We build special welding machines for fabrication shops. Several of our customers weld flanges, sockets and branch stubs to long steel tubes by hand, and quality falls as the shift goes on. They need a floor-standing five-axis pipe welding machine. An operator teaches it a seam once; after that it repeats the seam on every tube.

Tubes arrive with squared ends and a clean bore and are loaded from the front, many times a shift. Welds may lie right up to the ends, so the outside of the tube must stay clear. The air carries spatter and grinding dust. The customer's welding source and gas bottle stand behind the machine. Wire comes on 300 mm spools to EN ISO 544.

This is a mid-priced machine: cost matters, but a lost seam costs more. We have fabrication, machining and assembly shops, with outside suppliers for castings, forgings, mouldings, printed parts, gears, coatings and automation components.

| Need | Target or limit |
|---|---|
| Volume | 12 a year |
| Usual tube | steel, 210 mm outside, 5 mm wall |
| Longest tube | 2.6 m |
| Work weight | 5,000 N |
| Rotation between torch and tube | 180 N m, 5 rpm |
| Branch stub | 100 mm diameter, 100 mm high, welded all round in one pass |
| Carried at the torch | 5 kg |
| Torch speeds | 100 mm/s along the tube; 50 mm/s up and across; 60°/s in angle |
| Seam repeatability | ±1 mm at the wire |
| Welding current | 350 A |
| Height of the work's axis | 1.05 to 1.35 m |
| Space, without operator's desk | 4.6 × 2.2 × 3.0 m high |
| Mass with tube and wire | 2,000 kg |
| Supply | 400 V three-phase, 1,500 W without the welding source; air at 6 bar |

The designer's answer:

**1. Turn the tube and keep the torch above it**

If the tube stood still, the torch would have to orbit it. A torch reaching 215 mm from tip to tail sweeps a circle of 210 + 2 × 215 = 640 mm and welds half the seam overhead. So the tube turns between a headstock and a tailstock, and the torch works from above. That leaves travel X, lift Z, reach Y and one torch rotation.

A branch has to be met from every side, so the fifth axis, C, turns the torch about the vertical. Lean changes only with the job, so it is set by hand, 30° each way. The torch's tip sits 27.5 mm off the swivel axis, and X and Y make up the rest of the stub's radius.

**2. Put the gantry behind the work**

A portal with a front leg would put a rail between the loader and the tube. Instead, one column rides on a beam behind the bed and carries a ram forward over the work. The price is overhang. With the ram fully out, a 30 kg head and 5 kg of torch hang about 995 mm ahead of the column's middle: 35 × 9.81 × 0.995 = 342 N m. Over rails 130 mm apart that is 2.6 kN, shared by two guide blocks, and ram and feeder add to it.

- The ram is a 100 × 150 × 5 tube. From its front blocks to the swivel axis is 790 mm, and 350 N there bends that length 0.04 mm.
- The beam is a 200 × 150 × 5 tube on five posts 800 mm apart.
- The bed is a frame of 80 × 80 × 5 tube under folded skins. It puts the spindle axis at 1,200 mm.

**3. Grip in the bore and press with air**

Both ends have thin 300 mm three-jaw chucks that open inside the tube, which leaves its outside free. The jaws stand 25 mm into each end. The tail quill draws back 65 mm, so a tube comes free with 15 mm to spare and the tailstock stays clamped.

A cylinder beside the quill would push off the axis and cock it. So the quill is the rod of its own 100 mm piston. At 2.5 bar it presses with 7,854 mm² × 0.25 = 1,960 N. Two hand clamps would hold the tailstock to its rails with 2,400 N. That margin is thin, and a slip would leave the tube to the jaws' grip alone. So the tailstock has four, two with their levers in front of its slide and two behind: 4 × 1,200 = 4,800 N. A distance switch must also see the chuck holder in its window before the work may turn.

Half of 5,000 N at the tail jaws, 88 mm ahead of the quill's bearing shoulder, gives 220 N m. On 50 mm diameter that is 18 MPa. At the headstock the same load puts at most 5.3 kN, radially, on the front one of two 30216 taper roller bearings.

Two stands with rollers carry the tube during loading. Handwheels lift the rollers by up to 290 mm; the usual tube needs 210.

**4. Size each drive**

| Axis | Drive | Motor speed | Motor torque needed | Motor |
|---|---|---|---|---|
| Work A | 50:1 worm, 2:1 belt | 500 rpm | 180 / (100 × 0.4) = 4.5 N m | 12 N m |
| X, 800 N | 10:1 planetary, 40 mm pinion on rack | 477 rpm | 800 × 0.02 / (10 × 0.9) = 1.8 N m | 8.5 N m |
| Z, 2,000 N | 20 × 5 ball screw | 600 rpm | 1.8 N m | 4.5 N m |
| Y, 500 N | 16 × 5 ball screw | 600 rpm | 0.4 N m | 4.5 N m |
| C, 20 N m | 10:1 planetary, 3:1 gears | 300 rpm | 0.8 N m | 1.9 N m |

The motor figures are standstill ratings. A self-locking worm holds unbalanced work without a brake: 180 N m balances 5,000 N hanging 36 mm off centre.

X travels 2,960 mm. A 32 mm screw of 10 mm lead would have to turn at 600 rpm over that length, above the roughly 400 rpm that whirling allows it. A rack has no such limit.

Only Z can fall. About 125 kg hangs on its screw, which turns it back with 1,230 N × 5 / 2π = 1.0 N m. The motor's brake holds 4 N m.

**5. Keep welding current out of bearings and guides**

Current leaves the chuck by a brass ring on its backplate and two 200 A brushes, an easier way than through the bearings. The live feeder stands on phenolic laminate with insulating bushes round its screws, and the torch clamp is laminate too. Separate 16 mm² leads bond bed, column and ram past the guides.

**6. Bring the cables along**

A 120 × 50 chain behind the beam follows the carriage. Towed at the carriage itself, it would not reach the right end, so an arm tows it 640 mm further left. A second chain serves the lift. The torch cable runs down through the hollow swivel shaft, which turns 200° each way. An absolute encoder spares C a homing run.

**7. Choose processes for twelve a year**

Patterns and moulds would not pay back at this volume.

- **Weldments** (S235): sawn tube and laser-cut, folded plate. Welding pulls them out of true, so rail seats, shoulders and rack seat are milled afterwards. Long pads come in lengths, milled one after another.
- **Slide plates** (S235): laser-cut, then ground on both faces from 20 to 19 mm.
- **Spindle, sleeve, quill, gears** (C45): turned, with bearing seats ground and teeth hobbed.
- **Head plates, swivel housing, torch stem** (aluminium 6061-T6): to keep weight off the end of the ram.
- **Covers, trough, cabinet, most of the desk** (mainly DC01): laser-cut and folded, powder-coated.
- **Bought**: rails, blocks, rack, screws, motors, gearboxes, bearings, chucks, chains, feeder, torch, valve and switchgear.

**8. Assemble and service**

1. Weld bed, posts and beam; mill the seats; paint; level on eight feet.
2. Fit rails, rack and trough.
3. Dowel the headstock down. Build the spindle in its sleeve on the bench and bolt it in as a unit.
4. Fit cradle and tailstock, then the end stops.
5. Fit the carriage, set the rack mesh by the motor plate's slots, and lay in the travel chain.
6. Add column, ram with saddle and the lift chain, then head, torch and feeder.
7. Fit cabinet and desk; pull the cables; test the stops.

The headstock's rear cover comes off for the belt, and the wire spool leaves through a notch in the saddle. A stop button opens two contactors in series and lets the lift brake fall in; the quill keeps its grip. Nothing yet keeps hands out of the gap that the quill shuts with 1,960 N, even after a stop, or people clear of moving axes. A light curtain in front that stops both, a hold-to-run switch on the pendant for slow teaching inside it, a quill valve that halts the stroke but keeps the grip, and fences round the rest must be added; how far out the curtain stands depends on the stopping time.

**9. Check against the brief**

- **Longest tube: met.** 2,884 mm fits between the chuck faces, against 2,600 asked, and the swivel axis passes over both ends.
- **Work weight: to be tested.** The shafts are lightly stressed, but the chucks' grip needs a load test.
- **Rotation between torch and tube: to be tested.** The speed follows from the gearing. The worm box must give 90 N m at its output, more than many of size 50 are rated for; without its maker's word, size 63 must go in.
- **Branch: met.** The swivel turns 400°, and the lowest part over the stub, a laser pointer, is 190 mm above the torch's tip, of which stub and seam take 113.
- **5 kg at the torch: to be tested.** The stem carries it at under 10 MPa. If all the weight hung at the tip at full inward lean, it would pull 6.4 N m; under a hand knob, with roughly 4 N m of friction, the lean would slip. So an M6 cap screw holds it. Tightened to 8 N m with a 5 mm key, it presses with 8 / (0.2 × 0.006) = 6,700 N. At a friction of 0.15 and a mean radius of 12 mm that holds 6,700 × 0.15 × 0.012 = 12 N m at first. The warm laminate creeps, so the torque left after a shift must be measured. The collision sensor must also bear 6.7 N m untripped; its order doesn't say so yet.
- **Torch speeds: to be confirmed.** They need 600 rpm or less; the motors' curves must show the table's torques there.
- **Repeatability: to be tested.** The slim stem is the weak spot: 10 N of cable drag moves the tip 0.4 mm.
- **350 A: to be tested.** The two brushes carry 200 A each, so neither may take more than 57 % of the current.
- **Axis height: met**, 1,200 mm within 1,050 to 1,350.
- **Space: to be checked.** The machine takes about 4.2 × 1.9 × 2.65 m with the axes at their ends. That leaves curtain and fences 0.4 m of length and 0.3 m of depth, which may be too little. The stopping time will tell; if it is, the buyer must be asked for more floor.
- **Mass: open until the guards are weighed.** The estimate is 1,575 kg with tube and wire; adding up the pieces gives nearer 1,700 kg. Fences and curtain, still to be weighed, may add 300 kg at most.
- **Supply: met.** 1,000 VA for the drives and 240 W for control make 1,240; with losses, about 1,330 of the 1,500 W. At 6 bar the quill's cap, out to its O-ring, sees 5,300 N on six M5 screws, 890 N each.
- **Wire spool: met**, an S300 on a 50 mm hub.
- **Teach once, repeat: to be shown.** The PLC must lead all five axes along one path; its program is still to be written.
- **Volume:** the processes suit 12 a year; shop hours are to be added up. **Price: not costed**; it must be before release.

The ram's rails and screw have no bellows against spatter. In this air they need them. In front of the saddle the folds always have 188 mm; behind it, with the ram fully out, only 30 mm is left for folds that must stretch to 380 mm, so the cover there has to be worked out. Bed, beam and lift rails have only their blocks' scrapers, and need covers too. Two more weak spots stay open. C has no hard stop and relies on its encoder; a stop that allows its 400° must be drawn. With a tube loaded, the controller, not the lower buffer, must stop the torch above it; that limit must be programmed for each tube.

The model that follows has neither the guards nor these covers yet. To be done next, both before its release:

1. Guard the working area.
2. Cover the ram's guides and the other rails.

design.py (build123d, millimetres) builds the pieces and their assembly, and ends with product, the parts list, where each made piece names the folder of its shop programs. Part 1 of 6:

FILE: design.py
"""Five-axis pipe welding machine: work rotation A, travel X, lift Z, ram Y and torch swivel C."""

import math
from collections import defaultdict
from contextlib import contextmanager
from dataclasses import dataclass, replace

from build123d import *


X, Y, Z = Vector(1, 0, 0), Vector(0, 1, 0), Vector(0, 0, 1)
ADD, CUT = Mode.ADD, Mode.SUBTRACT
BOTH = (-1, 1)
PITCH = {3: 0.5, 4: 0.7, 5: 0.8, 6: 1, 8: 1.25, 10: 1.5, 12: 1.75, 16: 2, 20: 2.5}  # ISO metric coarse
CLEARANCE = {3: 3.4, 4: 4.5, 5: 5.5, 6: 6.6, 8: 9, 10: 11, 12: 13.5, 16: 17.5, 20: 22}
COUNTERBORE = {3: 6.5, 4: 8, 5: 9.5, 6: 11, 8: 15, 10: 18, 12: 20}
CAP_HEAD = {3: (5.5, 2.5), 4: (7, 3), 5: (8.5, 4), 6: (10, 5), 8: (13, 6), 10: (16, 8), 12: (18, 10), 16: (24, 14)}  # ISO 4762: head, key
CLINCH = {3: (4.2, 6.3, 1.5), 4: (5.4, 7.9, 2), 5: (6.4, 8.7, 2), 6: (8.7, 11, 4)}  # self-clinching nuts: hole, body, height
CIRCLIP = {16: (15.2, 1, 20), 35: (33, 1.5, 42)}  # DIN 471: groove, thickness, outside
BUTTON_HEAD = {4: (7.6, 2.2, 2.5), 5: (9.5, 2.75, 3), 6: (10.5, 3.3, 4), 8: (14, 4.4, 5)}  # ISO 7380: head, height, key


def facing(origin, way, along=None):
    """A place whose z looks that way."""
    return Plane(origin, x_dir=along, z_dir=way).location


def point(place, *p):
    return (place * Pos(*p)).position


def direction(place, way):
    return point(place, way) - place.position


def grid(xs, ys, zs):
    xs, ys, zs = (v if isinstance(v, (tuple, list)) else [v] for v in (xs, ys, zs))
    return [Vector(x, y, z) for x in xs for y in ys for z in zs]


def pair(half, middle=0):
    return (middle - half, middle + half)


def row(count, step, middle=0):
    return [middle + (k - (count - 1) / 2) * step for k in range(count)]


def polar(radius, degrees):
    return (radius * math.cos(math.radians(degrees)), radius * math.sin(math.radians(degrees)))


def bolt_circle(diameter, count, z, start=0):
    return [Vector(*polar(diameter / 2, start + 360 * k / count), z) for k in range(count)]


@dataclass(frozen=True)
class Bolts:
    """Like screws: thread, length, the thickness that they clamp, the way their heads look, where the heads bear, and how deep they are sunk. Dowels are given likewise."""
    d: int
    length: int
    grip: float
    way: Vector
    seats: list
    sunk: float = 0
    kind: str = "Cap"

    def at(self, *places):
        return replace(self, way=direction(places[0], self.way), seats=[point(p, s) for p in places for s in self.seats])

    def within(self, place):
        return self.at(place.inverse())

    def frames(self, down=0):
        return [facing(s - self.way * down, self.way) for s in self.seats]


def dowels(d, length, grip, way, *places):
    """ISO 2338 pins that stand so far out of a joint's face at these places"""
    return Bolts(d, length, grip, way, [Vector(p) + way * grip for p in places], kind="Dowel")


# ---------------------------------------------------------------- axes
AXIS_Z = 1200
X_RANGE, Y_RANGE, Z_RANGE, C_RANGE = (-1300, 1660), (-100, 250), (-200, 300), (-200, 200)  # at its lowest the ram's tail passes over the travel chain's loop
LEAN, TAIL_TRAVEL, QUILL_TRAVEL, ROLLER_LIFT = 30, 440, 65, 290
PIPE_D, PIPE_WALL = 210, 5

# ---------------------------------------------------------------- size 20 profile rail, sensors, motors
RAIL_W, RAIL_H, RAIL_PITCH, GUIDE_H, BLOCK_L, BLOCK_W = 20, 17.5, 60, 30, 77.5, 44
BLOCK_HOLES = (pair(18), pair(16))
SLIDE_T, GRINDING, FACING = 19, 0.5, 2  # Every slide plate is ground on both faces from 20. A weldment's seats are milled after welding, so much under the plate's face
SHOULDER_H, SHOULDER_W, SCREW_PAD = 3.5, 5, 8  # a rail lies against a milled shoulder, a screw's supports on a pad that is milled with it
BLOCK_BOLTS = Bolts(5, 16, 11, Z, grid(*BLOCK_HOLES, GUIDE_H + 11), sunk=SLIDE_T - 11)
CLAMP_BOLTS = Bolts(5, 16, 11, Z, grid(pair(10), pair(16), GUIDE_H + 11), sunk=SLIDE_T - 11)
SENSOR_L, SENSOR_W, SENSOR_SPOT, SENSOR_GAP = 36, 18, 8, 2
TRIP, HOME = 5, 60  # a limit switch trips so far before its buffer, and a home switch lies so far inside it
SENSOR_BOLTS = Bolts(3, 20, 14, Z, grid(-8, pair(5), 14), sunk=4)
NEMA34 = dict(side=86, holes=69.6, screw=6, pilot=73, shaft=14, reach=37)
NEMA23 = dict(side=57, holes=47.1, screw=4, pilot=38.1, shaft=8, reach=21)
MOTOR_FLANGE = 10
MOTORS = {"Work": (NEMA34, 151, 25), "Travel": (NEMA34, 118, 25), "Lift": (NEMA34, 80, 55), "Ram": (NEMA34, 80, 25), "Swivel": (NEMA23, 76, 22)}  # frame, stack, rear cap


def rail_bolts(length):
    return Bolts(5, 16, 9, Z, grid(row(length // RAIL_PITCH, RAIL_PITCH), 0, 9), sunk=RAIL_H - 9)


def switch_places(travel, flag, home_end):
    """Where on an axis its two limit switches and its home switch stand, for a flag of that length."""
    low, high = travel[0] - flag / 2 + TRIP, travel[1] + flag / 2 - TRIP
    return (low, high - HOME if home_end > 0 else low + HOME, high)


def motor_bolts(size):
    """A motor's face lies on z = 0, its body above and its shaft below."""
    return Bolts(size["screw"], 20 if size["screw"] == 6 else 16, MOTOR_FLANGE, Z, grid(pair(size["holes"] / 2), pair(size["holes"] / 2), MOTOR_FLANGE))


# ---------------------------------------------------------------- bed
BED_HALF, END_T = 1925, 10
TUBE, TUBE_WALL = 80, 5  # the frame under the skins
TOP_Y, BED_TOP = 140, 600
SILL_Y, SILL_Z, TIE_Z = 255, 120, 280
FRAME_X = row(5, 800)
SKIN_T, SKIN_Y, SKIN_LOW, CREASE_Z = 5, 300, 80, 480
BAND_T, BAND_Y, BAND_LOW, BAND_TOP, BAND_LIP, LEDGE_T = 3, 250, 590, 685, 195, 5
PAD_W, PAD_T = 40, 10
BED_RAIL_L, BED_RAIL_X = 3420, 180
BED_RAIL_Z = BED_TOP + PAD_T
SLIDE_Z = BED_RAIL_Z + GUIDE_H
SHIELD_HALF, SHIELD_T, SHIELD_Y, SHIELD_LOW, SHIELD_TOP = 1830, 3, 690, 450, 1045
BEAM_HALF, BEAM_W, BEAM_H, BEAM_Y, BEAM_TOP, BEAM_CAP_T = 2000, 200, 150, 830, 1180, 8
POST_T, POST_W, POST_Y = 10, 250, SHIELD_Y + SHIELD_T
OUTRIGGER_END = POST_Y + POST_W + 12
FOOT_PLATE, FOOT_T, FOOT_THREAD, FOOT_PLAY = 60, 30, 20, 5
FEET = [*grid(pair(1800), -SILL_Y, 0), *grid(row(3, 1800), SILL_Y, 0), *grid(row(3, 1600), 900, 0)]
X_RAIL_L, GAUGE = 3840, 65
RACK_MODULE, RACK_TEETH, RACK_SIDE = 2, 480, 20
RACK_PITCH = math.pi * RACK_MODULE
RACK_L, RACK_Y, RACK_Z = RACK_TEETH * RACK_PITCH, 990, 1192
ANGLE, ANGLE_T, RACK_SHOULDER, RACK_BACK = 60, 10, 3, RACK_Y + RACK_MODULE - RACK_SIDE - BEAM_Y - BEAM_W / 2
# The long pads and the rack's angle are laid in lengths that the milling table takes; the weldment moves on from one to the next
BED_PAD_L, BEAM_PAD_L, ANGLE_L = BED_RAIL_L // 3, X_RAIL_L // 2, RACK_L / 2
X_PINION_X, X_PINION_TEETH = 10, 20
RACK_X = X_PINION_X + 29 * RACK_PITCH
TROUGH_X, TROUGH_W, TROUGH_H, TROUGH_T, CHAIN_Y, TROUGH_Z = (-1980, 100, 1700), 140, 105, 3, 1190, 1050  # in two lengths, welded end to end
BUFFER_D, BUFFER_L, STOP_T = 30, 40, 15
END_STOP_HALF, END_STOP_LOW, AIR_INLET = 200, 540, (80, 664)
GLAND_THREAD, GLAND_HOLE, SMALL_GLAND = 25, 25.5, 12  # M25 x 1.5 and M12 x 1.5 cable glands
BEAM_HOLE, BEAM_HOLE_X, BEARER_Y, BEARER_W, BEARER_T = 22, -772, (742, 900), 50, 10

BED_RAILS = [Pos(BED_RAIL_X, y, BED_RAIL_Z) for y in pair(TOP_Y)]
X_RAILS = [Pos(0, y, BEAM_TOP + PAD_T) for y in pair(GAUGE, BEAM_Y)]
RACK = Pos(RACK_X, RACK_Y, RACK_Z)
SIDES = [Rot(0, 0, 0), Rot(0, 0, 180)]
BEAM, RACK_ANGLE = Pos(0, BEAM_Y, BEAM_TOP), Pos(RACK_X, BEAM_Y + BEAM_W / 2, RACK_Z + RACK_SHOULDER) * Rot(-90, 0, 0)
BED_END, TROUGH = Pos(BED_HALF, 0, 0), Pos(0, CHAIN_Y, TROUGH_Z)
RACK_BOLTS = Bolts(6, 20, 13, Z, grid(row(24, RACK_L / 24), -10.5, 13), sunk=7)
ANGLES = [RACK_ANGLE * Pos(x, 0, 0) for x in pair(ANGLE_L / 2)]
END_BOLTS = Bolts(8, 20, END_T, X, grid(2 * END_T, row(3, 70), 565))
TROUGH_BOLTS = Bolts(5, 10, TROUGH_T, Z, grid(0, pair(30), TROUGH_T), kind="Button")
BEAM_CAPS = [facing((s * (BEAM_HALF + BEAM_CAP_T), BEAM_Y, BEAM_TOP - BEAM_H / 2), X * s, Y * s) for s in BOTH]
REGULATOR = Pos(-55, -5, 0)
REGULATOR_BOLTS = Bolts(5, 12, 4, Z, grid(pair(22), 48, 4))

# ---------------------------------------------------------------- headstock; its origin is on the spindle axis, in the face toward the work
HEADSTOCK = Pos(-1635, 0, AXIS_Z)
ALONG_X = Rot(0, 90, 0)
SPINDLE = HEADSTOCK * ALONG_X
HS_DEPTH, HS_HALF, HS_TOP, HS_SHOULDER, HS_CROWN = 210, 250, 125, -5, 120
HS_WALL, HS_BACK, SHELL_T, SHELL_R, HS_COVER_T, HS_BASE_T = 18, 10, 6, 8, 2, 18
STOOL_W, STOOL_H, STOOL_X, HS_BASE_HALF, HS_BASE_OUT = 50, 73, (-HS_DEPTH - 40, 40), 180, 70
HS_FLOOR = BED_TOP + STOOL_H + HS_BASE_T - AXIS_Z
STOOLS = [Pos(x, 0, 0) for x in STOOL_X]
HS_BOLTS = Bolts(16, 45, HS_BASE_T, Z, grid(0, row(3, 140), HS_FLOOR))
HS_PINS = dowels(12, 32, 14, Z, (0, 70, HS_FLOOR - HS_BASE_T))
HS_COVER_BOLTS = Bolts(5, 10, HS_COVER_T, -X, [*grid(-HS_DEPTH - HS_COVER_T, pair(215), row(3, 220, -240)), *grid(-HS_DEPTH - HS_COVER_T, pair(105), 107)], kind="Button")
HS_GLANDS, LAMP_X = [(-70, -400), (-130, -400)], -70
PLATE_HALF, PLATE_LOW, PLATE_TOP = 115, -170, 120
PLATE_BOLTS = Bolts(12, 35, SLIDE_T, X, grid(SLIDE_T, pair(95), (100, -150)))
# spindle line, along z of SPINDLE
TAPER_D, TAPER_OD, TAPER_T, TAPER_CUP = 80, 140, 28.25, 22  # 30216
CUP_BACKS, SEAT_FIT = (30, -70), 0.025  # bearing seats are m6 and P7
SLEEVE_D, SLEEVE_ENDS, SLEEVE_FLANGE_D, SLEEVE_FLANGE_T = 170, (-100, 60), 220, 15
PILOT_PLAY = 0.15  # off the turned pilots of spindle sleeve and quill guide, in their milled bores
CAP_T, SEAL_D, SEAL_OD, SEAL_W = 18, 90, 110, 12
SPINDLE_BORE, SPINDLE_TAIL, NOSE_D, NOSE_Z, NOSE_SPIGOT = 45, -190, 140, (85, 105), 80
SPINDLE_THREAD, SPINDLE_SLIP, LIGHT_FIT = 75, 0.02, 0.01  # M75 x 2; spacer and pulley slide (g6) and the rear cone sits lightly (j6), so that the nut can set the bearings
BACKPLATE_D, CHUCK_Z, CHUCK_D, CHUCK_T, CHUCK_BORE, CHUCK_RECESS, REGISTER_H = 296, 127, 300, 50, 100, 240, 4  # welding chuck 300: recess 240, three M10 on 270
JAW_W, JAW_H, JAW_SLOT = 32, 25, 16
RING_D, RING_BORE, RING_T, BRUSH_W, BRUSH_Z = 250, 190, 24, 40, (83, 99)  # the welding current's way past the bearings
PULLEY_Z, PULLEY_W, BELT_W, BELT_PITCH, BELT_TEETH = -161, 38, 30, 8, 100  # HTD 8M
BIG_TEETH, SMALL_TEETH, BELT_CENTRES, WORM_RATIO = 64, 32, 204, 50
PULLEY_HUB_D, PULLEY_HUB_L = 110, 10
SPINDLE_KEY, SPINDLE_KEY_Z = (22, 14, 40, 9), PULLEY_Z + 17  # DIN 6885: width, height, length, depth in the shaft
SLEEVE_BOLTS = Bolts(10, 30, SLEEVE_FLANGE_T, Z, bolt_circle(195, 6, SLIDE_T + SLEEVE_FLANGE_T, 30))
CAP_BOLTS = Bolts(6, 20, 11, Z, bolt_circle(155, 6, 11), sunk=CAP_T - 11)
CAPS = [Pos(0, 0, SLEEVE_ENDS[1]), Pos(0, 0, SLEEVE_ENDS[0]) * Rot(180, 0, 0)]
BACKPLATE_BOLTS = Bolts(10, 30, 15, Z, bolt_circle(115, 6, NOSE_Z[1] + 15), sunk=11)
RING_BOLTS = Bolts(6, 20, 11, -Z, bolt_circle(220, 6, NOSE_Z[1] - 11, 30), sunk=RING_T - 11)
CHUCK_BOLTS = Bolts(10, 55, 39, Z, bolt_circle(270, 3, CHUCK_Z + 39, 60), sunk=CHUCK_T - 39)
BRUSHES = [Rot(0, 0, a) for a in pair(18)]
BRUSH_BOLTS = Bolts(5, 20, 10, Z, grid(158, pair(7), SLIDE_T + 10))
HOME_PIN_R, HOME_PIN = 64, (12, 40)
HOME_PIN_Z = SENSOR_W + SENSOR_GAP - HS_DEPTH
CLIPS = [facing((0, 200, z), X, Z) for z in (-250, -300)]  # the return cables' P-clips
CLIP_D, CLIP_AXIS, CLIP_BOLTS = 12, 8.3, Bolts(5, 10, 1.6, Z, [Vector(13.5, 0, 1.6)], kind="Button")
DRIVE_PLATE_T, WORM_W, WORM_OFFSET, WORM_DROP = 12, 87, 50, 80
WORM = Pos(BELT_CENTRES, 0, -HS_WALL - DRIVE_PLATE_T) * Rot(180, 0, 0)
WORM_BOLTS = Bolts(6, 16, 5, -Z, bolt_circle(85, 4, -5, 45), sunk=DRIVE_PLATE_T - 5)
WORM_INPUT = facing((WORM_DROP, -WORM_OFFSET, WORM_W / 2), X, Y)
DRIVE_BOLTS = Bolts(8, 20, DRIVE_PLATE_T, -X, grid(-HS_WALL - DRIVE_PLATE_T, (-78, 112), pair(54, -BELT_CENTRES)))
A_SENSOR = facing((-HS_DEPTH, 0, HOME_PIN_R - SENSOR_SPOT), X, Z)
A_SENSOR_BOLTS = replace(SENSOR_BOLTS, length=18).at(A_SENSOR)

# ---------------------------------------------------------------- tailstock; its origin is on the spindle axis, in the face toward the work
TAILSTOCK = Pos(1163, 0, AXIS_Z)
QUILL = TAILSTOCK * ALONG_X
TS_DEPTH, TS_HALF, TS_TOP, TS_SHOULDER, TS_CROWN, TS_WALL = 192, 180, 115, -10, 100, 10
TS_SLIDE_TOP = SLIDE_Z + SLIDE_T - AXIS_Z
TS_FLOOR, TS_FOOT_OUT, TS_SLIDE_HALF, TS_SLIDE_X = TS_SLIDE_TOP + TS_WALL, 30, 185, (-88, 292)  # at the end of its travel the rear levers still clear the end stop
WINDOW_W, WINDOW_H, WINDOW_Z, WINDOW_R = 130, 255, -263, 30
TS_BLOCKS = [Pos(p) for p in grid(pair(80, TS_DEPTH / 2), pair(TOP_Y), BED_RAIL_Z - AXIS_Z)]
TS_CLAMPS = [Pos(x, y, BED_RAIL_Z - AXIS_Z) * side for x in (-60, 240) for y, side in zip((TOP_Y, -TOP_Y), SIDES)]
TS_BOLTS, TS_BOLT_X = Bolts(10, 25, TS_WALL, Z, grid(0, row(3, 90), TS_FLOOR)), (-16, TS_DEPTH + 16)
TS_PINS = dowels(8, 20, 8, Z, (TS_BOLT_X[0], -135, TS_SLIDE_TOP), (TS_BOLT_X[1], 135, TS_SLIDE_TOP))
# The quill is the rod of its own piston and its guide is the cylinder, along z of QUILL
# 5 bar on the ring draws it back with 2000 N, and 2.5 bar on the whole piston presses it forward with 1960; the four rail clamps hold 4800.
QUILL_D, QUILL_NOSE, QUILL_SPARE, BUSH_OD, BUSH_L = 70, 15, 15, 80, 40
PISTON_D, PISTON_Z, WEAR_RING = 100, (60, 95), (95, 9.7)  # the wear ring's groove and width
CORD, CORD_DEPTH, CORD_ROOM, CAP_CORD = 4, 3.5, 5.2, 2.5  # O-rings, ISO 3601
PISTON_SEAL_Z, WEAR_RING_Z = PISTON_Z[0] + 10, PISTON_Z[0] + 19
O_RINGS = {"Rod ring": (QUILL_D, CORD), "Piston ring": (PISTON_D - 2 * CORD, CORD), "Cap ring": (PISTON_D, CAP_CORD)}
STROKE_Z = (PISTON_Z[0] - QUILL_SPARE, PISTON_Z[1] + QUILL_TRAVEL)
GUIDE_D, GUIDE_FLANGE_D, GUIDE_ENDS, GUIDE_CAP_T = 130, 164, (-12, STROKE_Z[1] + 10), 9
PORT_THREAD, PORT_Z = 10, (STROKE_Z[0] + 6, STROKE_Z[1])  # M10 x 1
PORTS = [facing((GUIDE_D / 2, 0, z), X, -Y) for z in PORT_Z]
GUIDE_BOLTS = Bolts(6, 16, 6, -Z, bolt_circle(146, 8, -6, 22.5), sunk=-GUIDE_ENDS[0] - 6)
GUIDE_CAP_BOLTS = Bolts(5, 14, 4, Z, bolt_circle(118, 6, GUIDE_ENDS[1] + 4, 30), sunk=GUIDE_CAP_T - 4)
QUILL_PIN = dowels(10, 100, 90, -Z, (-22, 0, STROKE_Z[1]))  # keeps the quill from turning
BALL_D, BALL_OD, BALL_W, BALL_SHOULDER, BALL_RELIEF = 50, 80, 16, 58, 73  # 6010-2RS
# The holder is the backplate of a second chuck like the headstock's; its hub ends behind the jaws' slots.
TAIL_CHUCK, HOLDER_Z = QUILL * Rot(180, 0, 0), (-145, -102)
QUILL_SWITCH, SWITCH_THREAD = facing((0, 125, 0), -Z, X), 12  # M12 x 1
VALVE = Pos(330, 0, TS_WALL)
VALVE_BOLTS = Bolts(4, 40, 32, Z, grid(0, pair(22), 32))

# ---------------------------------------------------------------- cradle; a stand's origin is under its base
STANDS = [Pos(-1120, 0, SLIDE_Z), Pos(540, 0, SLIDE_Z) * Rot(0, 0, 180)]
STAND_SPAN = STANDS[1].position.X - STANDS[0].position.X
CRADLE = Pos(STANDS[0].position.X + STAND_SPAN / 2, 0, SLIDE_Z)
STAND_HALF, STAND_WIDE, BRIDGE_L, BRIDGE_HALF, BRIDGE_TOP, BRIDGE_T = 85, 172, 100, 105, 158, 8
STAND_BLOCKS = [Pos(0, y, -GUIDE_H) for y in pair(TOP_Y)]
STAND_CLAMP = Pos(62, -TOP_Y, -GUIDE_H) * Rot(0, 0, 180)
BAR_SIDE, BAR_WALL, BAR_Z, BAR_INSET, FLAT_W, FLAT_T, FLAT_INSET = 60, 3, 138, 28, 50, 15, 55
FLAT_BOLTS = Bolts(8, 30, FLAT_T, Z, grid(70, pair(13), SLIDE_T + FLAT_T))
PIN_BLOCKS = [Pos(x, 0, SLIDE_T + FLAT_T) for x in (-325, 505)]
PIN_BLOCK_L, PIN_D, PIN_L, PIN_X = 120, 12, 100, -45
PIN_BLOCK_BOLTS = Bolts(8, 25, FLAT_T, Z, grid((0, 40), 0, FLAT_T))
WHEEL_D, WHEEL_T, WHEEL_HUB, WHEEL_BOSS, JACK_THREAD, JACK_L = 92, 20, 35, 1, 20, 340
THRUST_D, THRUST_T = 52, 4  # needle thrust bearing AXK 3552 between two washers AS 3552
TOMMY_D, TOMMY_GRIP, TOMMY_L, TOMMY = 10, 14, 200, Pos(-560, 0, SLIDE_T + FLAT_T)
ROD_D, ROD_Y, ROLLER_D, ROLLER_W, AXLE_D, CHEEK_T, SEAT_T, SEAT_W, SEAT_HALF = 20, 60, 60, 35, 16, 8, 12, 64, 95
ROLLER_BORE, ROLLER_BUSH_L = 22, 16  # H7 for two sintered bushes ISO 2795, which are sold oversize (s7) and close to H7
CHEEK_X = (ROLLER_W + 1 + CHEEK_T) / 2
AXLE_HALF = CHEEK_X + CHEEK_T / 2
SEAT_Z = BRIDGE_TOP + THRUST_T + WHEEL_T + WHEEL_BOSS
ROLLER_Z, ROD_L = SEAT_Z + 46, SEAT_Z + ROLLER_LIFT
ROD_TOP_BOLTS = Bolts(6, 16, 5, Z, grid(0, pair(ROD_Y), SEAT_Z + 5), sunk=SEAT_T - 5)
ROD_END_BOLTS = Bolts(8, 16, 2, -Z, grid(0, pair(ROD_Y), -ROLLER_LIFT - 2))

# ---------------------------------------------------------------- carriage, column, saddle and ram; their origin is on top of the carriage plate
CARRIAGE = Pos(0, BEAM_Y, BEAM_TOP + PAD_T + GUIDE_H + SLIDE_T)
CARRIAGE_X, CARRIAGE_Y, FLAG_X, FLAG_L = (-100, 150), (-130, 250), 25, 40
X_BLOCKS = [Pos(p) for p in grid(pair(83, FLAG_X), pair(GAUGE), -SLIDE_T - GUIDE_H)]
X_SENSORS = [Pos(FLAG_X - SENSOR_SPOT + x, 0, 0) for x in switch_places(X_RANGE, FLAG_L, -1)]
X_FLAG_BOLTS = Bolts(5, 20, 11, Z, grid(pair(9, FLAG_X), 0, 11 - SLIDE_T), sunk=SLIDE_T - 11)
X_STOPS = [facing((CARRIAGE_X[k] + X_RANGE[k] + s * BUFFER_L, BEAM_Y, CARRIAGE.position.Z - SLIDE_T / 2), X * -s, Z) for k, s in enumerate(BOTH)]
MOTOR_PLATE_T, X_BOX_L, X_RATIO, X_SHAFT, X_REACH, PINION_W = 12, 95, 10, 16, 58, 20
X_DRIVE = Pos(X_PINION_X, RACK_Y + RACK_MODULE * X_PINION_TEETH / 2 - BEAM_Y, MOTOR_PLATE_T)
X_BOX_BOLTS = Bolts(6, 16, 5, -Z, grid(pair(34.8), pair(34.8), -5), sunk=MOTOR_PLATE_T - 5)
X_PLATE_SIZE, MESH_PLAY = (58, 62), 4
X_PLATE_BOLTS = Bolts(6, 25, MOTOR_PLATE_T, Z, grid(pair(35), pair(52), 0))
COLUMN_X, COLUMN_HALF, COLUMN_T, COLUMN_FOOT, COLUMN_TOP, TOP_T = (-48, 102), 100, 5, 18, 1023, 12
WEB_X, WEB_T, Z_PAD, Z_RAIL_L, Z_RAIL_Z = 13, 10, 25 + SCREW_PAD, 960, 530  # inside the column
COLUMN_BOLTS = Bolts(12, 35, COLUMN_FOOT, Z, grid((-70, 124), (-95, -35, 35, 95), COLUMN_FOOT))
BUNDLE_D, BUNDLE_AXIS, BUNDLE_X = 25, 14.8, -95  # two P-clips hold welding cable and gas hose on the column's foot, above the rails
BUNDLE_CLIPS, BUNDLE_BOLTS = [Pos(BUNDLE_X, y, COLUMN_FOOT) for y in pair(65)], replace(CLIP_BOLTS, seats=[Vector(20, 0, CLIP_BOLTS.grip)])
COLUMN_PINS = dowels(10, 30, 14, Z, (-70, 0, 0), (124, 0, 0))
TOP_BOLTS = Bolts(8, 20, TOP_T, Z, grid((36, 78), pair(72), COLUMN_TOP + TOP_T))
Z_RAILS = [facing((WEB_X - Z_PAD, y, Z_RAIL_Z), -X, Z) for y in pair(GAUGE)]
SADDLE_X = WEB_X - Z_PAD - GUIDE_H
SADDLE_Y, SADDLE_Z, SADDLE_NOTCH = (-250, 125), (405, 720), (-112, 628)  # the spool comes off through the notch
Z_BLOCKS = [facing((WEB_X - Z_PAD, y, z), -X, Z) for y in pair(GAUGE) for z in (450, 640)]
RAM_Z, RAM_W, RAM_H, RAM_Y, RAM_END_T, Y_PAD, Y_GAUGE, Y_RAIL_L, Y_RAIL_Y = 540, 100, 150, (-688, 255), 12, 20 + SCREW_PAD, 55, 840, -210
Y_RAIL_X = SADDLE_X - SLIDE_T - GUIDE_H
RAM_FACE = Y_RAIL_X - Y_PAD
RAM_X = RAM_FACE - RAM_W / 2
Y_RAILS = [facing((Y_RAIL_X, Y_RAIL_Y, z), X, Y) for z in pair(Y_GAUGE, RAM_Z)]
Y_BLOCKS = [facing((Y_RAIL_X, y, z), X, Y) for z in pair(Y_GAUGE, RAM_Z) for y in (-205, 0)]
# A ball screw's origin is its shoulder at the fixed support; z runs to the motor and x to the supports' feet.
Z_SCREW = dict(d=20, journal=15, drive=12, tail=15, fixed=27, end=86, height=28, half=35, holes=54, top=20, body=36, flange=58, flats=44, circle=47, bolt=6, travel=Z_RANGE[1] - Z_RANGE[0], ahead=Z_RANGE[1], bumper=34, flange_side=-1, housing=(-27, 23, 35))
Y_SCREW = dict(d=16, journal=12, drive=10, tail=10, fixed=25, end=60, height=25, half=30, holes=46, top=18, body=28, flange=48, flats=40, circle=38, bolt=5, travel=Y_RANGE[1] - Y_RANGE[0], ahead=-Y_RANGE[0], bumper=28, flange_side=1, housing=(-25, 20, 25))
Z_COUPLING, Y_COUPLING = (40, 66, 22), (32, 45, 18)  # diameter, length, grip on the screw
LEAD, NUT_L, NUT_FLANGE, BUMPER_T, FLOATING_T = 5, 50, 10, 10, 20
Z_LINE = facing((WEB_X - SCREW_PAD - Z_SCREW["height"], 0, 985), Z, X)
Y_LINE = facing((RAM_FACE + SCREW_PAD + Y_SCREW["height"], 165, RAM_Z), Y, -X)
DUCT, RAM_DUCT_X = 44, RAM_X - 12  # way for the cables
NECK_D, NECK_BORE, NECK_H, NECK_FLANGE_D, NECK_FLANGE_T = 75, 46, 95, 130, 35
NECK = Pos(Z_LINE.position.X, 0, COLUMN_TOP + TOP_T)
NECK_BOLTS = Bolts(6, 25, TOP_T, -Z, bolt_circle(60, 4, -TOP_T, 45))
Z_MOTOR = NECK * Pos(0, 0, NECK_H)
Y_MOTOR = Y_LINE * Pos(0, 0, RAM_Y[1] + RAM_END_T - Y_LINE.position.Y)
HEAD_BOLTS = Bolts(8, 25, RAM_END_T, Y, grid(row(3, 48, RAM_X), RAM_Y[0], pair(94, RAM_Z)))
Z_FLAG_Z, BRACKET_T, BRACKET_H, Z_BRACKET_T = 433, 4, 46, 6
Z_SENSORS = [facing((SADDLE_X + Z_BRACKET_T + SENSOR_GAP + SENSOR_L / 2, COLUMN_HALF, Z_FLAG_Z + z), Y, -X) for z in switch_places(Z_RANGE, BRACKET_H, 1)]
Y_FLAG_Y, Y_SENSOR_X = -140, RAM_FACE - 14
Y_SENSORS = [facing((Y_SENSOR_X, Y_FLAG_Y - y, RAM_Z - RAM_H / 2), -Z, X) for y in switch_places(Y_RANGE, FLAG_L, 1)]
Y_FLAG_BOLTS = Bolts(5, 16, BRACKET_T, -X, grid(SADDLE_X - SLIDE_T - BRACKET_T, pair(11, Y_FLAG_Y), 428))
# The live feeder and its spool stand on a sheet of laminate, and its screws in shoulder bushes
FEEDER_BASE, SHEET_UNDER, BUSH_HOLE, BUSH_FLANGE = 6, 5, 8, 2
FEEDER = Pos(RAM_X, -540, RAM_Z + RAM_H / 2 + SHEET_UNDER)
FEEDER_BOLTS = Bolts(5, 20, BUSH_FLANGE + FEEDER_BASE + SHEET_UNDER, Z, grid(pair(28), (-122, 125), FEEDER_BASE + BUSH_FLANGE))
SPOOL, SPOOL_D, SPOOL_W, SPOOL_HUB, SPOOL_NUT_T = Pos(-35, 265, 165) * ALONG_X, 300, 103, 50, 15  # EN ISO 544 S300: bore 50.5
SPOOL_GUARD = SPOOL_D / 2 + 20
# cable chains: width, height, pitch, bend radius
X_CHAIN, Z_CHAIN = (120, 50, 58, 178), (65, 30, 34, 65)
X_CHAIN_FIXED, X_CHAIN_LOOP, X_CHAIN_SLOPE, X_CHAIN_EASE = -760, 735, 27, 300
GLIDE_W, GLIDE_T, GLIDE_BEVEL, GLIDE_Z, GLIDE_END = 20, 3, 60, TROUGH_T + X_CHAIN[1] + 0.5, X_CHAIN_FIXED - 40  # these carry the upper run where no lower run lies
GLIDES = [Pos(0, y, GLIDE_Z) for y in pair((TROUGH_W - GLIDE_W) / 2 - TROUGH_T)]
X_CHAIN_LOW, X_CHAIN_HIGH = TROUGH_T + X_CHAIN[1] / 2, GLIDE_Z + GLIDE_T + X_CHAIN[1] / 2
# The chain is towed so far left of the carriage, by an arm behind the beam, that its 60 links, 3480 mm, reach to X = +1765 with the reverse bend at R300
X_TOW_X, TOW_ARM_W, TOW_ARM_T, TOW_ARM_END = -640, 40, 20, 110
TOW_ARM_Y, TOW_ARM_LOW, TOW_HALF = CARRIAGE_Y[1] - TOW_ARM_W / 2, -SLIDE_T - TOW_ARM_T, 22
Z_CHAIN_X, Z_CHAIN_FIXED, Z_CHAIN_LOOP, ANCHOR_T = 58, 400, 700, 6.5
Z_CHAIN_Y = COLUMN_HALF + ANCHOR_T + Z_CHAIN[1] / 2
X_ANCHORS = [Pos(X_CHAIN_FIXED, 0, 0) * side for side in SIDES]
TROUGH_HOLE, TRIM_T = (pair(54, X_CHAIN_FIXED - 120), pair(54)), 2
X_ANCHOR_T = 6
X_CHAIN_BOLTS = Bolts(5, 8, TROUGH_T, Y, grid(pair(15), TROUGH_W / 2, X_CHAIN[1] / 2), kind="Button")
X_TOW_BOLTS = Bolts(5, 10, BRACKET_T, Z, grid(X_TOW_X, pair(30, CHAIN_Y - BEAM_Y), TROUGH_Z + TROUGH_H + 7 + BRACKET_T - CARRIAGE.position.Z))
X_BRACKET_BOLTS = Bolts(6, 16, BRACKET_T, -Z, grid(pair(11, X_TOW_X), TOW_ARM_Y, TOW_ARM_LOW - BRACKET_T))
TOW_ARM_BOLTS = Bolts(8, 35, SLIDE_T, Z, grid((-76, 90), TOW_ARM_Y, 0))
Z_CHAIN_BOLTS = Bolts(4, 8, 2.5, Y, grid(pair(11, Z_CHAIN_X), COLUMN_HALF + 2.5, Z_CHAIN_FIXED), sunk=ANCHOR_T - 2.5)
Z_TOW_Y = Z_CHAIN_Y + Z_CHAIN[1] / 2 + 2 * Z_CHAIN[3]
Z_TOW_BOLTS = Bolts(5, 12, Z_BRACKET_T, Y, grid(pair(11, Z_CHAIN_X), Z_TOW_Y + Z_BRACKET_T, Z_FLAG_Z))
Z_BRACKET_BOLTS = Bolts(6, 20, 14, -X, grid(SADDLE_X - 14, 114, pair(12, Z_FLAG_Z)), sunk=SLIDE_T - 14)


def nut_seat(s):
    """Where a ball nut's flange meets its housing; z looks to the flange."""
    middle = -BUMPER_T - s["ahead"] - NUT_L / 2
    return facing((0, 0, middle + s["flange_side"] * (NUT_L / 2 - NUT_FLANGE)), Z * s["flange_side"], X)


def thread_length(s):
    return s["travel"] + NUT_L + 2 * BUMPER_T


def floating_seat(s):
    return Pos(0, 0, -thread_length(s) - FLOATING_T)


def nut_bolts(s):
    return Bolts(s["bolt"], 20, NUT_FLANGE, Z, [Vector(*polar(s["circle"] / 2, a), NUT_FLANGE) for a in (45, 90, 135, 225, 270, 315)])


def housing_bolts(s):
    return Bolts(s["bolt"], 20, 11, -X, grid(s["housing"][0] - 11, pair(s["housing"][2] - 7), (-21, -33)), sunk=SLIDE_T - 11)


def support_bolts(s, zs):
    grip = s["height"] + s["top"] - 5
    return Bolts(5, grip + SCREW_PAD - 1, grip, -X, grid(5 - s["top"], pair(s["holes"] / 2), zs), sunk=5)


def fixed_bolts(s):
    return support_bolts(s, (6, s["fixed"] - 6))


def floating_bolts(s):
    return support_bolts(s, FLOATING_T / 2)


def screw_pad_ends(s):
    return (floating_seat(s).position.Z - 5, s["fixed"] + 5)


# ---------------------------------------------------------------- head; its origin is on top, on the swivel axis
HEAD_HALF, HEAD_FRONT, HEAD_REAR, HEAD_H, HEAD_CHAMFER, COVER_T, HEAD_T = 150, -148, 195, 542, 40, 2, 12
HEAD = Pos(RAM_X, BEAM_Y + RAM_Y[0] - RAM_END_T - HEAD_REAR, 2190)
VENT_Z, VENT_L, VENT_W, VENT_ANGLE = row(4, 120, -270), 110, 6, 35
COVER_BOLTS = Bolts(5, 12, COVER_T, X, [*grid(HEAD_HALF, HEAD_REAR - HEAD_T / 2, row(3, 230, -HEAD_H / 2)), Vector(HEAD_HALF, -80, -HEAD_T / 2)], kind="Button")
MIRRORED_COVER_BOLTS = replace(COVER_BOLTS, way=-X, seats=[Vector(-s.X, s.Y, s.Z) for s in COVER_BOLTS.seats])
ROOF_BOLTS = Bolts(6, 16, 5, Z, grid(row(4, 80), HEAD_REAR - HEAD_T / 2 - 1, 5 - HEAD_T), sunk=HEAD_T - 5)
ROOF_PINS = dowels(4, 16, 8, Z, *grid(pair(80), HEAD_REAR - HEAD_T / 2, -HEAD_T))
HOUSING_HALF, HOUSING_Z, C_BEARINGS, RETAINER_T = 50, (-145, -56), (-145, -60), 4  # the outer faces of the swivel's bearings; inside the head
HOUSING_BOLTS = Bolts(8, 25, HEAD_T, Y, grid(pair(36), HEAD_REAR, pair(30, -100)))
HOUSING_PINS = dowels(10, 20, 10, -Y, *grid(pair(36), HEAD_REAR - HEAD_T, -100))
RETAINER_BOLTS = Bolts(5, 16, RETAINER_T, -Z, bolt_circle(108, 4, HOUSING_Z[0] - RETAINER_T, 45))
C_MODULE, C_GEAR_TEETH, C_PINION_TEETH, C_GEAR_Z, C_GEAR_W, C_HUB_D = 1.5, 84, 28, -45, 15, 68
C_BOX_L, C_RATIO, C_SHAFT, C_REACH = 55, 10, 14, 46
C_DRIVE = Pos(0, -C_MODULE * (C_GEAR_TEETH + C_PINION_TEETH) / 2, 0)
C_BOX_BOLTS = Bolts(4, 16, 7, -Z, grid(pair(23.55), pair(23.55), -7), sunk=HEAD_T - 7)
C_SENSOR = facing((0, 112, HOUSING_Z[0]), -Z, -Y)
HEAD_GLAND, HEAD_DUCT = (95, -84, 0), point(HEAD.inverse() * CARRIAGE, RAM_DUCT_X, RAM_Y[0] - RAM_END_T, RAM_Z)
SWIVEL = HEAD * Rot(0, 0, 210)
C_BORE, C_FLANGE_D, C_FLANGE_Z, C_TOP, C_KEY, C_KEY_Z = 30, 90, (-165, -153), -16, (14, 9, 25, 5.5), C_GEAR_Z - 2
ARM_T, TORCH_R, STEM_OFFSET, STEM_W, STEM_T = 12, 95, 40, 35, 20
GUARD_D, GUARD_L = 63, 90
GUARD = Pos(TORCH_R, STEM_OFFSET, C_FLANGE_Z[0] - ARM_T)
ARM_BOLTS = Bolts(6, 20, ARM_T, -Z, bolt_circle(74, 4, C_FLANGE_Z[0] - ARM_T, 68))
GUARD_BOLTS = Bolts(5, 16, 6, Z, bolt_circle(48, 4, 6, 45), sunk=ARM_T - 6)
ADAPTER_BOLTS = Bolts(5, 20, ARM_T, -Z, bolt_circle(48, 4, -GUARD_L - ARM_T, 45))
STEM_BOLTS = Bolts(5, 16, 6, Z, grid(pair(10), 0, -GUARD_L - ARM_T + 6), sunk=ARM_T - 6)
ARM_PINS = dowels(5, 20, 10, -Z, *bolt_circle(74, 2, C_FLANGE_Z[0], 113))
GUARD_PINS = dowels(4, 16, 6, -Z, *bolt_circle(48, 2, 0))
ADAPTER_PINS = dowels(4, 16, 6, Z, *bolt_circle(48, 2, -GUARD_L))
STEM_PINS = dowels(4, 16, 8, Z, *grid(0, pair(5), -GUARD_L - ARM_T))
PIVOT_Z, STEM_TAIL, LEAN_PIN_R, LEAN_PIN = -700, 18, 18, (6, 24)
LEAN_SLOT = (LEAN_PIN[0] + 0.5, LEAN - 0.8)  # width, and degrees to each end's centre
PIVOT = Pos(TORCH_R, 0, PIVOT_Z)
TORCH_D, TORCH_TOP, TORCH_BEND, TORCH_DROP, TORCH_NECK, CLAMP_HALF, CLAMP_TOP = 22, 70, 40, 65, 105, 20, 32
LEAN_SCREW = Bolts(6, 35, STEM_T, Y, [Vector(0, STEM_OFFSET + STEM_T / 2, 0)])  # tightened to 8 N m
INSERT_D, INSERT_L, INSERT_SUNK = 10, 14, 1  # steel thread inserts M6, outside M10, sunk so that the clamp's whole face bears on the stem
CLAMP_SIDE = TORCH_D / 2 + INSERT_L + INSERT_SUNK + 1
TORCH_KNOB = Bolts(6, 20, 5, X, [Vector(TORCH_D / 2 + 20, 0, 20)])
POINTER_Z, POINTER_D, POINTER_L, POINTER_T = -530, 16, 125, 3
POINTER_BOLTS = Bolts(5, 12, POINTER_T, Y, grid(pair(9, TORCH_R), STEM_OFFSET + STEM_T / 2 + POINTER_T, POINTER_Z + 24))

# ---------------------------------------------------------------- console; x points to the operator
CONSOLE = Pos(-700, -1078, 0) * Rot(0, 0, -9)
CASTOR_H, CASTOR_D, CASTOR_TRAIL, BASE_L, BASE_W, BASE_T, BASE_CORNER = 100, 75, 30, 490, 524, 8, 40
CASTORS = [Pos(p) for p in grid(pair(190), pair(200), CASTOR_H)]
CASTOR_BOLTS = Bolts(8, 12, 2.5, -Z, grid(pair(30.75), pair(25.75), -2.5), kind="Button")
PEDESTAL_HALF, SHEET_T, PEDESTAL_GLAND_Z = 118, 2, 560
DESK_L, DESK_W, DESK_H, DESK_SLOPE, DESK_LIP, PANEL_T = 444, 390, 65, 24, 20, 3
DESK = Pos(42, 0, 1021) * Rot(0, DESK_SLOPE, 0)
PANEL_BOLTS = Bolts(4, 8, PANEL_T, Z, grid(pair(DESK_L / 2 - 13), row(3, 170), 0), kind="Button")
SCREEN, SCREEN_SIZE, SCREEN_CUTOUT = Pos(-75, -40, 0), (205, 270), (192, 257)
BUTTON_HOLE, BUTTON_X = 22.5, 140  # 22 mm control devices
BUTTONS = {"Start button": (BUTTON_X, -140), "Hold button": (BUTTON_X, -80), "Stop button": (BUTTON_X, 0), "Selector": (BUTTON_X, 75), "Joystick": (BUTTON_X - 50, 150)}
STOP_RING_D, STOP_RING_T = 60, 1.5
PENDANT, PENDANT_H, DESK_GLAND = Pos(-95, 145, 0), 40, (0, 160, -DESK_H)
PENDANT_BOLTS = Bolts(4, 12, PANEL_T, -Z, grid(pair(40), 0, -PANEL_T))

# ---------------------------------------------------------------- control cabinet behind the shield
CABINET = Pos(-400, 700, 400)
CABINET_HALF, CABINET_D, CABINET_H, CABINET_LIP = 350, 240, 560, 25
CHASSIS_T, CHASSIS_Y, CHASSIS_HALF, CHASSIS_Z = 3, 27, 325, (45, 535)
CHASSIS = facing((0, CHASSIS_Y, 0), Y, -X)
CABINET_BOLTS = Bolts(8, 12, SHEET_T, Z, grid(pair(300), 0, SHEET_T))
HINGE_D, HINGE_PIN, HINGE_L, HINGE_LEAF, HINGE_T = 10, 6, 30, 30, 3
HINGES = [Pos(CABINET_HALF + SHEET_T + HINGE_D / 2 + 1, CABINET_D + SHEET_T + HINGE_D / 2 + 1, z) for z in pair(190, CABINET_H / 2)]
LATCH_INSET, LATCH_L, CAM_T, CAM_REACH, DOOR_SWING = 55, 18, 3, 42, 107.3
LATCHES = [facing((-290, CABINET_D + SHEET_T, CABINET_H / 2 + s * (CABINET_H / 2 - LATCH_INSET)), Y, Z * s) for s in BOTH]
CAM_BOLT = Bolts(6, 10, CAM_T, -Z, [Vector(0, 0, -LATCH_L - CAM_T)], kind="Button")
CABINET_GLANDS, LARGE_GLANDS = [(x, 150) for x in row(14, 46)], 11
FAN_Z, FAN_Y = 430, 150
FAN_BOLTS = Bolts(4, 10, SHEET_T, X, grid(SHEET_T, pair(52.5, FAN_Y), pair(52.5, FAN_Z)), kind="Button")
CABINET_SIDES = [Pos(CABINET_HALF, 0, 0), Pos(-CABINET_HALF, 0, CABINET_H) * Rot(0, 180, 0)]
DRIVES = [Pos(x, 440, 0) for x in row(5, 72, 130)]
DRIVE_SIZE, DRIVE_TAB_BOLTS = (55, 140, 100), Bolts(4, 8, 3, Z, grid(0, pair(78), 3))
DIN_L, DIN_Y, SHORT_DIN_L, SHORT_DIN = 600, 270, 220, Pos(185, 125, 0)  # EN 60715 top-hat rails
DIN_BOLTS, SHORT_DIN_BOLTS = (Bolts(5, 8, 1, Z, grid(xs, 0, 1), kind="Button") for xs in (row(3, 280), pair(100)))
DIN_UNITS = {"PLC": (150, 90, 80), "Control supply": (60, 120, 110), "Safety relay": (23, 100, 112), "Fuse row": (48, 70, 60), "Contactor": (45, 80, 90), "Breaker": (54, 85, 70), "Isolator": (48, 75, 95),
             "Terminal row": (66, 55, 45), "Feed drive": (45, 100, 105), "Circuit protector": (45, 90, 95)}  # width, height, depth
DIN_ROWS = [(Pos(0, DIN_Y, 0), {"PLC": 195, "Control supply": 86, "Safety relay": 41, "Fuse row": 3, "Contactor": -45, "Breaker": -105, "Isolator": -165, "Terminal row": -232}),
            (SHORT_DIN, {"Contactor": -60, "Feed drive": 0, "Circuit protector": 60})]
TRANSFORMER, TRANSFORMER_BOLTS = Pos(-40, 128, 0), Bolts(6, 10, 3, Z, grid(pair(60), pair(66), 3))
MAINS_FILTER, FILTER_BOLTS = Pos(-225, 125, 0), Bolts(4, 8, 2, Z, grid(pair(68), 0, 2))
CHASSIS_BOLTS = [DRIVE_TAB_BOLTS.at(*DRIVES), DIN_BOLTS.at(DIN_ROWS[0][0]), SHORT_DIN_BOLTS.at(SHORT_DIN), TRANSFORMER_BOLTS.at(TRANSFORMER), FILTER_BOLTS.at(MAINS_FILTER)]
BOARD_L, BOARD_W, BOARD_T, STANDOFF_H = 100, 80, 1.6, 10
BOARD = Pos(-190, 440, STANDOFF_H)
BOARD_BOLTS = Bolts(3, 6, BOARD_T, Z, grid(pair(BOARD_L / 2 - 5), pair(BOARD_W / 2 - 5), BOARD_T))

ISOLATOR = Vector(-DIN_ROWS[0][1]["Isolator"], CABINET_D + SHEET_T, DIN_Y)
# each earth stud: the copy that it is welded to, its body, its lug and its place
EARTH_STUDS = {
    "chassis": ("Chassis-1", "frame", "Earth terminal", CABINET * CHASSIS * Pos(-290, 215, 0)),
    "door": ("Cabinet door-1", "door", "Earth terminal", CABINET * facing((290, CABINET_D, 130), -Y, -Z)),
    "bed": ("Post-3", "frame", "Earth terminal", facing((-POST_T / 2, 920, 300), -X, -Z)),
    "bed to carriage": ("Post-2", "frame", "Bonding lug", facing((FRAME_X[1] - POST_T / 2, 915, 700), -X, Z)),
    "carriage to bed": ("Column channel-1", "carriage", "Bonding lug", CARRIAGE * facing((-20, COLUMN_HALF, 180), Y, -Z)),
    "carriage to ram": ("Column channel-1", "carriage", "Bonding lug", CARRIAGE * facing((-20, COLUMN_HALF, 245), Y, Z)),
    "ram to carriage": ("Ram tube-1", "ram", "Bonding lug", CARRIAGE * facing((RAM_X - RAM_W / 2, 200, RAM_Z + 30), -X, Y)),
}

# ================================================================ features that many pieces share
UP, DOWN = (Align.CENTER, Align.CENTER, Align.MIN), (Align.CENTER, Align.CENTER, Align.MAX)


def block(xs, ys, zs, mode=ADD):
    with Locations(Vector(*(sum(v) / 2 for v in (xs, ys, zs)))):
        Box(*(abs(v[1] - v[0]) for v in (xs, ys, zs)), mode=mode)


def rod(d, length, *starts, way=Z, mode=ADD):
    with Locations(*[facing(s, way) for s in starts or [(0, 0, 0)]]):
        Cylinder(d / 2, length, align=UP, mode=mode)


def bore(d, length, *starts, way=Z):
    rod(d, length, *starts, way=way, mode=CUT)


def clearance_holes(*sets):
    for b in sets:
        bore(CLEARANCE[b.d], b.grip, *b.seats, way=-b.way)
        if b.sunk:
            bore(COUNTERBORE[b.d], b.sunk, *b.seats, way=b.way)


def slotted_holes(b, along, play):
    with Locations(*[facing(s, b.way, along) for s in b.seats]):
        add(slot_tool(CLEARANCE[b.d], play, b.grip), mode=CUT)


def slot_tool(width, centres, depth):
    with BuildPart() as tool:
        with BuildSketch():
            SlotCenterToCenter(centres, width)
        extrude(amount=-depth)
    return tool.part


def thread_depth(b):
    return math.ceil(b.length - b.grip + 1.5 * PITCH[b.d])


def drilled_holes(d, depth, *frames):
    """Blind, against each frame's z, with the drill's point."""
    with Locations(*frames):
        Cylinder(d / 2, depth, align=DOWN, mode=CUT)
        with Locations((0, 0, -depth)):
            Cone(0, d / 2, 0.3 * d, align=DOWN, mode=CUT)


def tapped_holes(*sets, through=0):
    """Threads for these screws: through a wall of that thickness, or blind, with the tap drill two pitches deeper."""
    for b in sets:
        depth = through or thread_depth(b)
        with Locations(*b.frames(b.grip)):
            Cylinder(b.d / 2, depth, align=DOWN, mode=CUT)
        if not through:
            drilled_holes(b.d - PITCH[b.d], 2 * PITCH[b.d], *b.frames(b.grip + depth))


def dowel_holes(b, through=0, mate=False):
    """Reamed in the piece that the dowels are driven into, or in its mate: through a wall of that thickness, or blind."""
    faces = [p * Rot(180 * mate, 0, 0) for p in b.frames(b.grip)]
    if through:
        with Locations(*faces):
            Cylinder(b.d / 2, through, align=DOWN, mode=CUT)
    else:
        drilled_holes(b.d, (b.grip if mate else b.length - b.grip) + 2, *faces)


def lead_in(d, mouth, size=0.5):
    """The chamfer at a bore's mouth; the place's z looks out of the bore."""
    with Locations(mouth):
        Cone(d / 2, d / 2 + size, size, align=DOWN, mode=CUT)


def clinch_holes(t, *sets):
    """For the self-clinching nuts that take these screws in a sheet of that thickness."""
    for b in sets:
        bore(CLINCH[b.d][0], t, *[s - b.way * b.grip for s in b.seats], way=-b.way)


def circlip_groove(size, d, z):
    """The corners, from below, of a groove that ends at z in a shaft of d."""
    groove, t, _ = CIRCLIP[size]
    return [(d, z - t - 0.1), (groove, z - t - 0.1), (groove, z), (d, z)]


def inserts(*sets):
    """The tapped holes of a bought part."""
    for b in sets:
        bore(b.d, thread_depth(b), *[s - b.way * b.grip for s in b.seats], way=-b.way)


def outline(plane, points, radius=0, corners=None):
    with BuildSketch(plane) as sketch:
        Polygon(*anticlockwise(points), align=None)
        if radius:
            fillet([v for v in sketch.vertices() if corners is None or any(math.dist((v.X, v.Y), points[k]) < 0.01 for k in corners)], radius)
    return sketch.sketch


def anticlockwise(points):
    area = sum(a[0] * b[1] - b[0] * a[1] for a, b in zip(points, [*points[1:], points[0]]))
    return points if area > 0 else points[::-1]


def rectangle(plane, us, vs, radius=0):
    return outline(plane, [(us[0], vs[0]), (us[1], vs[0]), (us[1], vs[1]), (us[0], vs[1])], radius)


def symmetric(half):
    return [*half, *[(-u, v) for u, v in half[::-1]]]


def folded(plane, line, t, radius=None):
    """The section of a folded sheet: one face follows the line, the metal lies to its left, and each bend has that inside radius."""
    radius, line = radius or t, [Vector(*p) for p in line]
    ways = [(b - a).normalized() for a, b in zip(line, line[1:])]
    lefts = [Z.cross(w) for w in ways]
    other = [p + (a + b) * (t / (1 + a.dot(b))) for p, a, b in zip(line, [lefts[0], *lefts], [*lefts, lefts[-1]])]
    with BuildSketch(plane) as sketch:
        Polygon(*[(p.X, p.Y) for p in line + other[::-1]], align=None)
        for p, q, a, b in zip(line[1:], other[1:], ways, ways[1:]):
            inner, outer = (q, p) if a.cross(b).Z > 0 else (p, q)
            fillet(sketch.vertices().sort_by_distance(outer)[0], radius + t)
            fillet(sketch.vertices().sort_by_distance(inner)[0], radius)
    return sketch.sketch

def hollow_section(plane, w, h, wall):
    with BuildSketch(plane) as sketch:
        RectangleRounded(w, h, 2 * wall)
        RectangleRounded(w - 2 * wall, h - 2 * wall, wall, mode=CUT)
    return sketch.sketch


def turned(*corners):
    """The half section of a round piece from its corners (diameter, z); a third figure chamfers that corner."""
    points, flat = [], [Vector(c[0] / 2, c[1]) for c in corners]
    for k, c in enumerate(corners):
        near = (flat[k - 1], flat[(k + 1) % len(flat)])
        points += [flat[k] + (n - flat[k]).normalized() * c[2] for n in near] if len(c) > 2 else [flat[k]]
    return outline(Plane.XZ, [(p.X, p.Y) for p in points])


def ring(outer, inner, z0, z1, edge=0):
    return turned(*[(d, z, edge) if edge and d else (d, z) for d, z in ((inner, z0), (outer, z0), (outer, z1), (inner, z1))])


def gear_outline(z, module, teeth, backlash=0.1):
    """Involute teeth of 20 degrees, the first on +x."""
    pitch = module * teeth / 2
    base, tip, root = pitch * math.cos(math.radians(20)), pitch + module, pitch - 1.25 * module
    involute = lambda r: math.tan(a := math.acos(min(base / r, 1))) - a
    half = lambda r: math.degrees((math.pi * module - 2 * backlash) / (4 * pitch) + involute(pitch) - involute(r))
    start = max(base, root + 0.3 * module)
    heel = half(start) + math.degrees(0.22 * module / root)
    with BuildSketch(Plane.XY.offset(z)) as sketch:
        with BuildLine():
            for k in range(teeth):
                middle = 360 * k / teeth
                for s in BOTH:
                    Line(polar(root, middle + s * heel), polar(root + 0.3 * module, middle + s * half(start)))
                    if start > root + 0.3 * module:
                        Line(polar(root + 0.3 * module, middle + s * half(start)), polar(start, middle + s * half(start)))
                    ThreePointArc(*[polar(r, middle + s * half(r)) for r in (start, pitch, tip)])
                Line(polar(tip, middle - half(tip)), polar(tip, middle + half(tip)))
                Line(polar(root, middle + heel), polar(root, middle + 360 / teeth - heel))
        make_face()
    return sketch.sketch


KEYWAY = {14: (5, 2.3), 16: (5, 2.3), 25: (8, 3.3), BALL_D: (C_KEY[0], 3.8), TAPER_D: (SPINDLE_KEY[0], 5.4)}  # DIN 6885: width, depth in the hub


def keyed_bore(d, zs):
    bore(d, zs[1] - zs[0], (0, 0, zs[0]))
    lead_in(d, Pos(0, 0, zs[1]))
    lead_in(d, facing((0, 0, zs[0]), -Z))
    block((0, d / 2 + KEYWAY[d][1]), pair(KEYWAY[d][0] / 2), zs, CUT)


def key_place(d, key, z):
    """A parallel key's outer face."""
    return facing((d / 2 + key[1] - key[3], 0, z), X, Z)


def keyseat(d, key, z):
    with Locations(key_place(d, key, z)):
        add(slot_tool(key[0], key[2] - key[0], key[1]), mode=CUT)


# ================================================================ bed
def frame_tube(length):
    with BuildPart() as tube:
        extrude(hollow_section(Plane.XY, TUBE, TUBE, TUBE_WALL), amount=length / 2, both=True)
        bore(6, TUBE_WALL, (-TUBE / 2, 0, 0), way=X)  # vent for welding
    return tube.part


def make_long_tube():
    return frame_tube(2 * BED_HALF)


def make_cross_tube():
    return frame_tube(2 * SILL_Y - TUBE)


def make_leg():
    return frame_tube(BED_TOP - SILL_Z - 1.5 * TUBE)


def make_tie():
    return frame_tube(2 * TOP_Y - TUBE)


def make_outrigger():
    return frame_tube(OUTRIGGER_END - SKIN_Y)


def make_foot_plate():
    with BuildPart() as plate:
        block(pair(FOOT_PLATE / 2), pair(FOOT_PLATE / 2), (0, FOOT_T))
        bore(FOOT_THREAD, FOOT_T)
    return plate.part
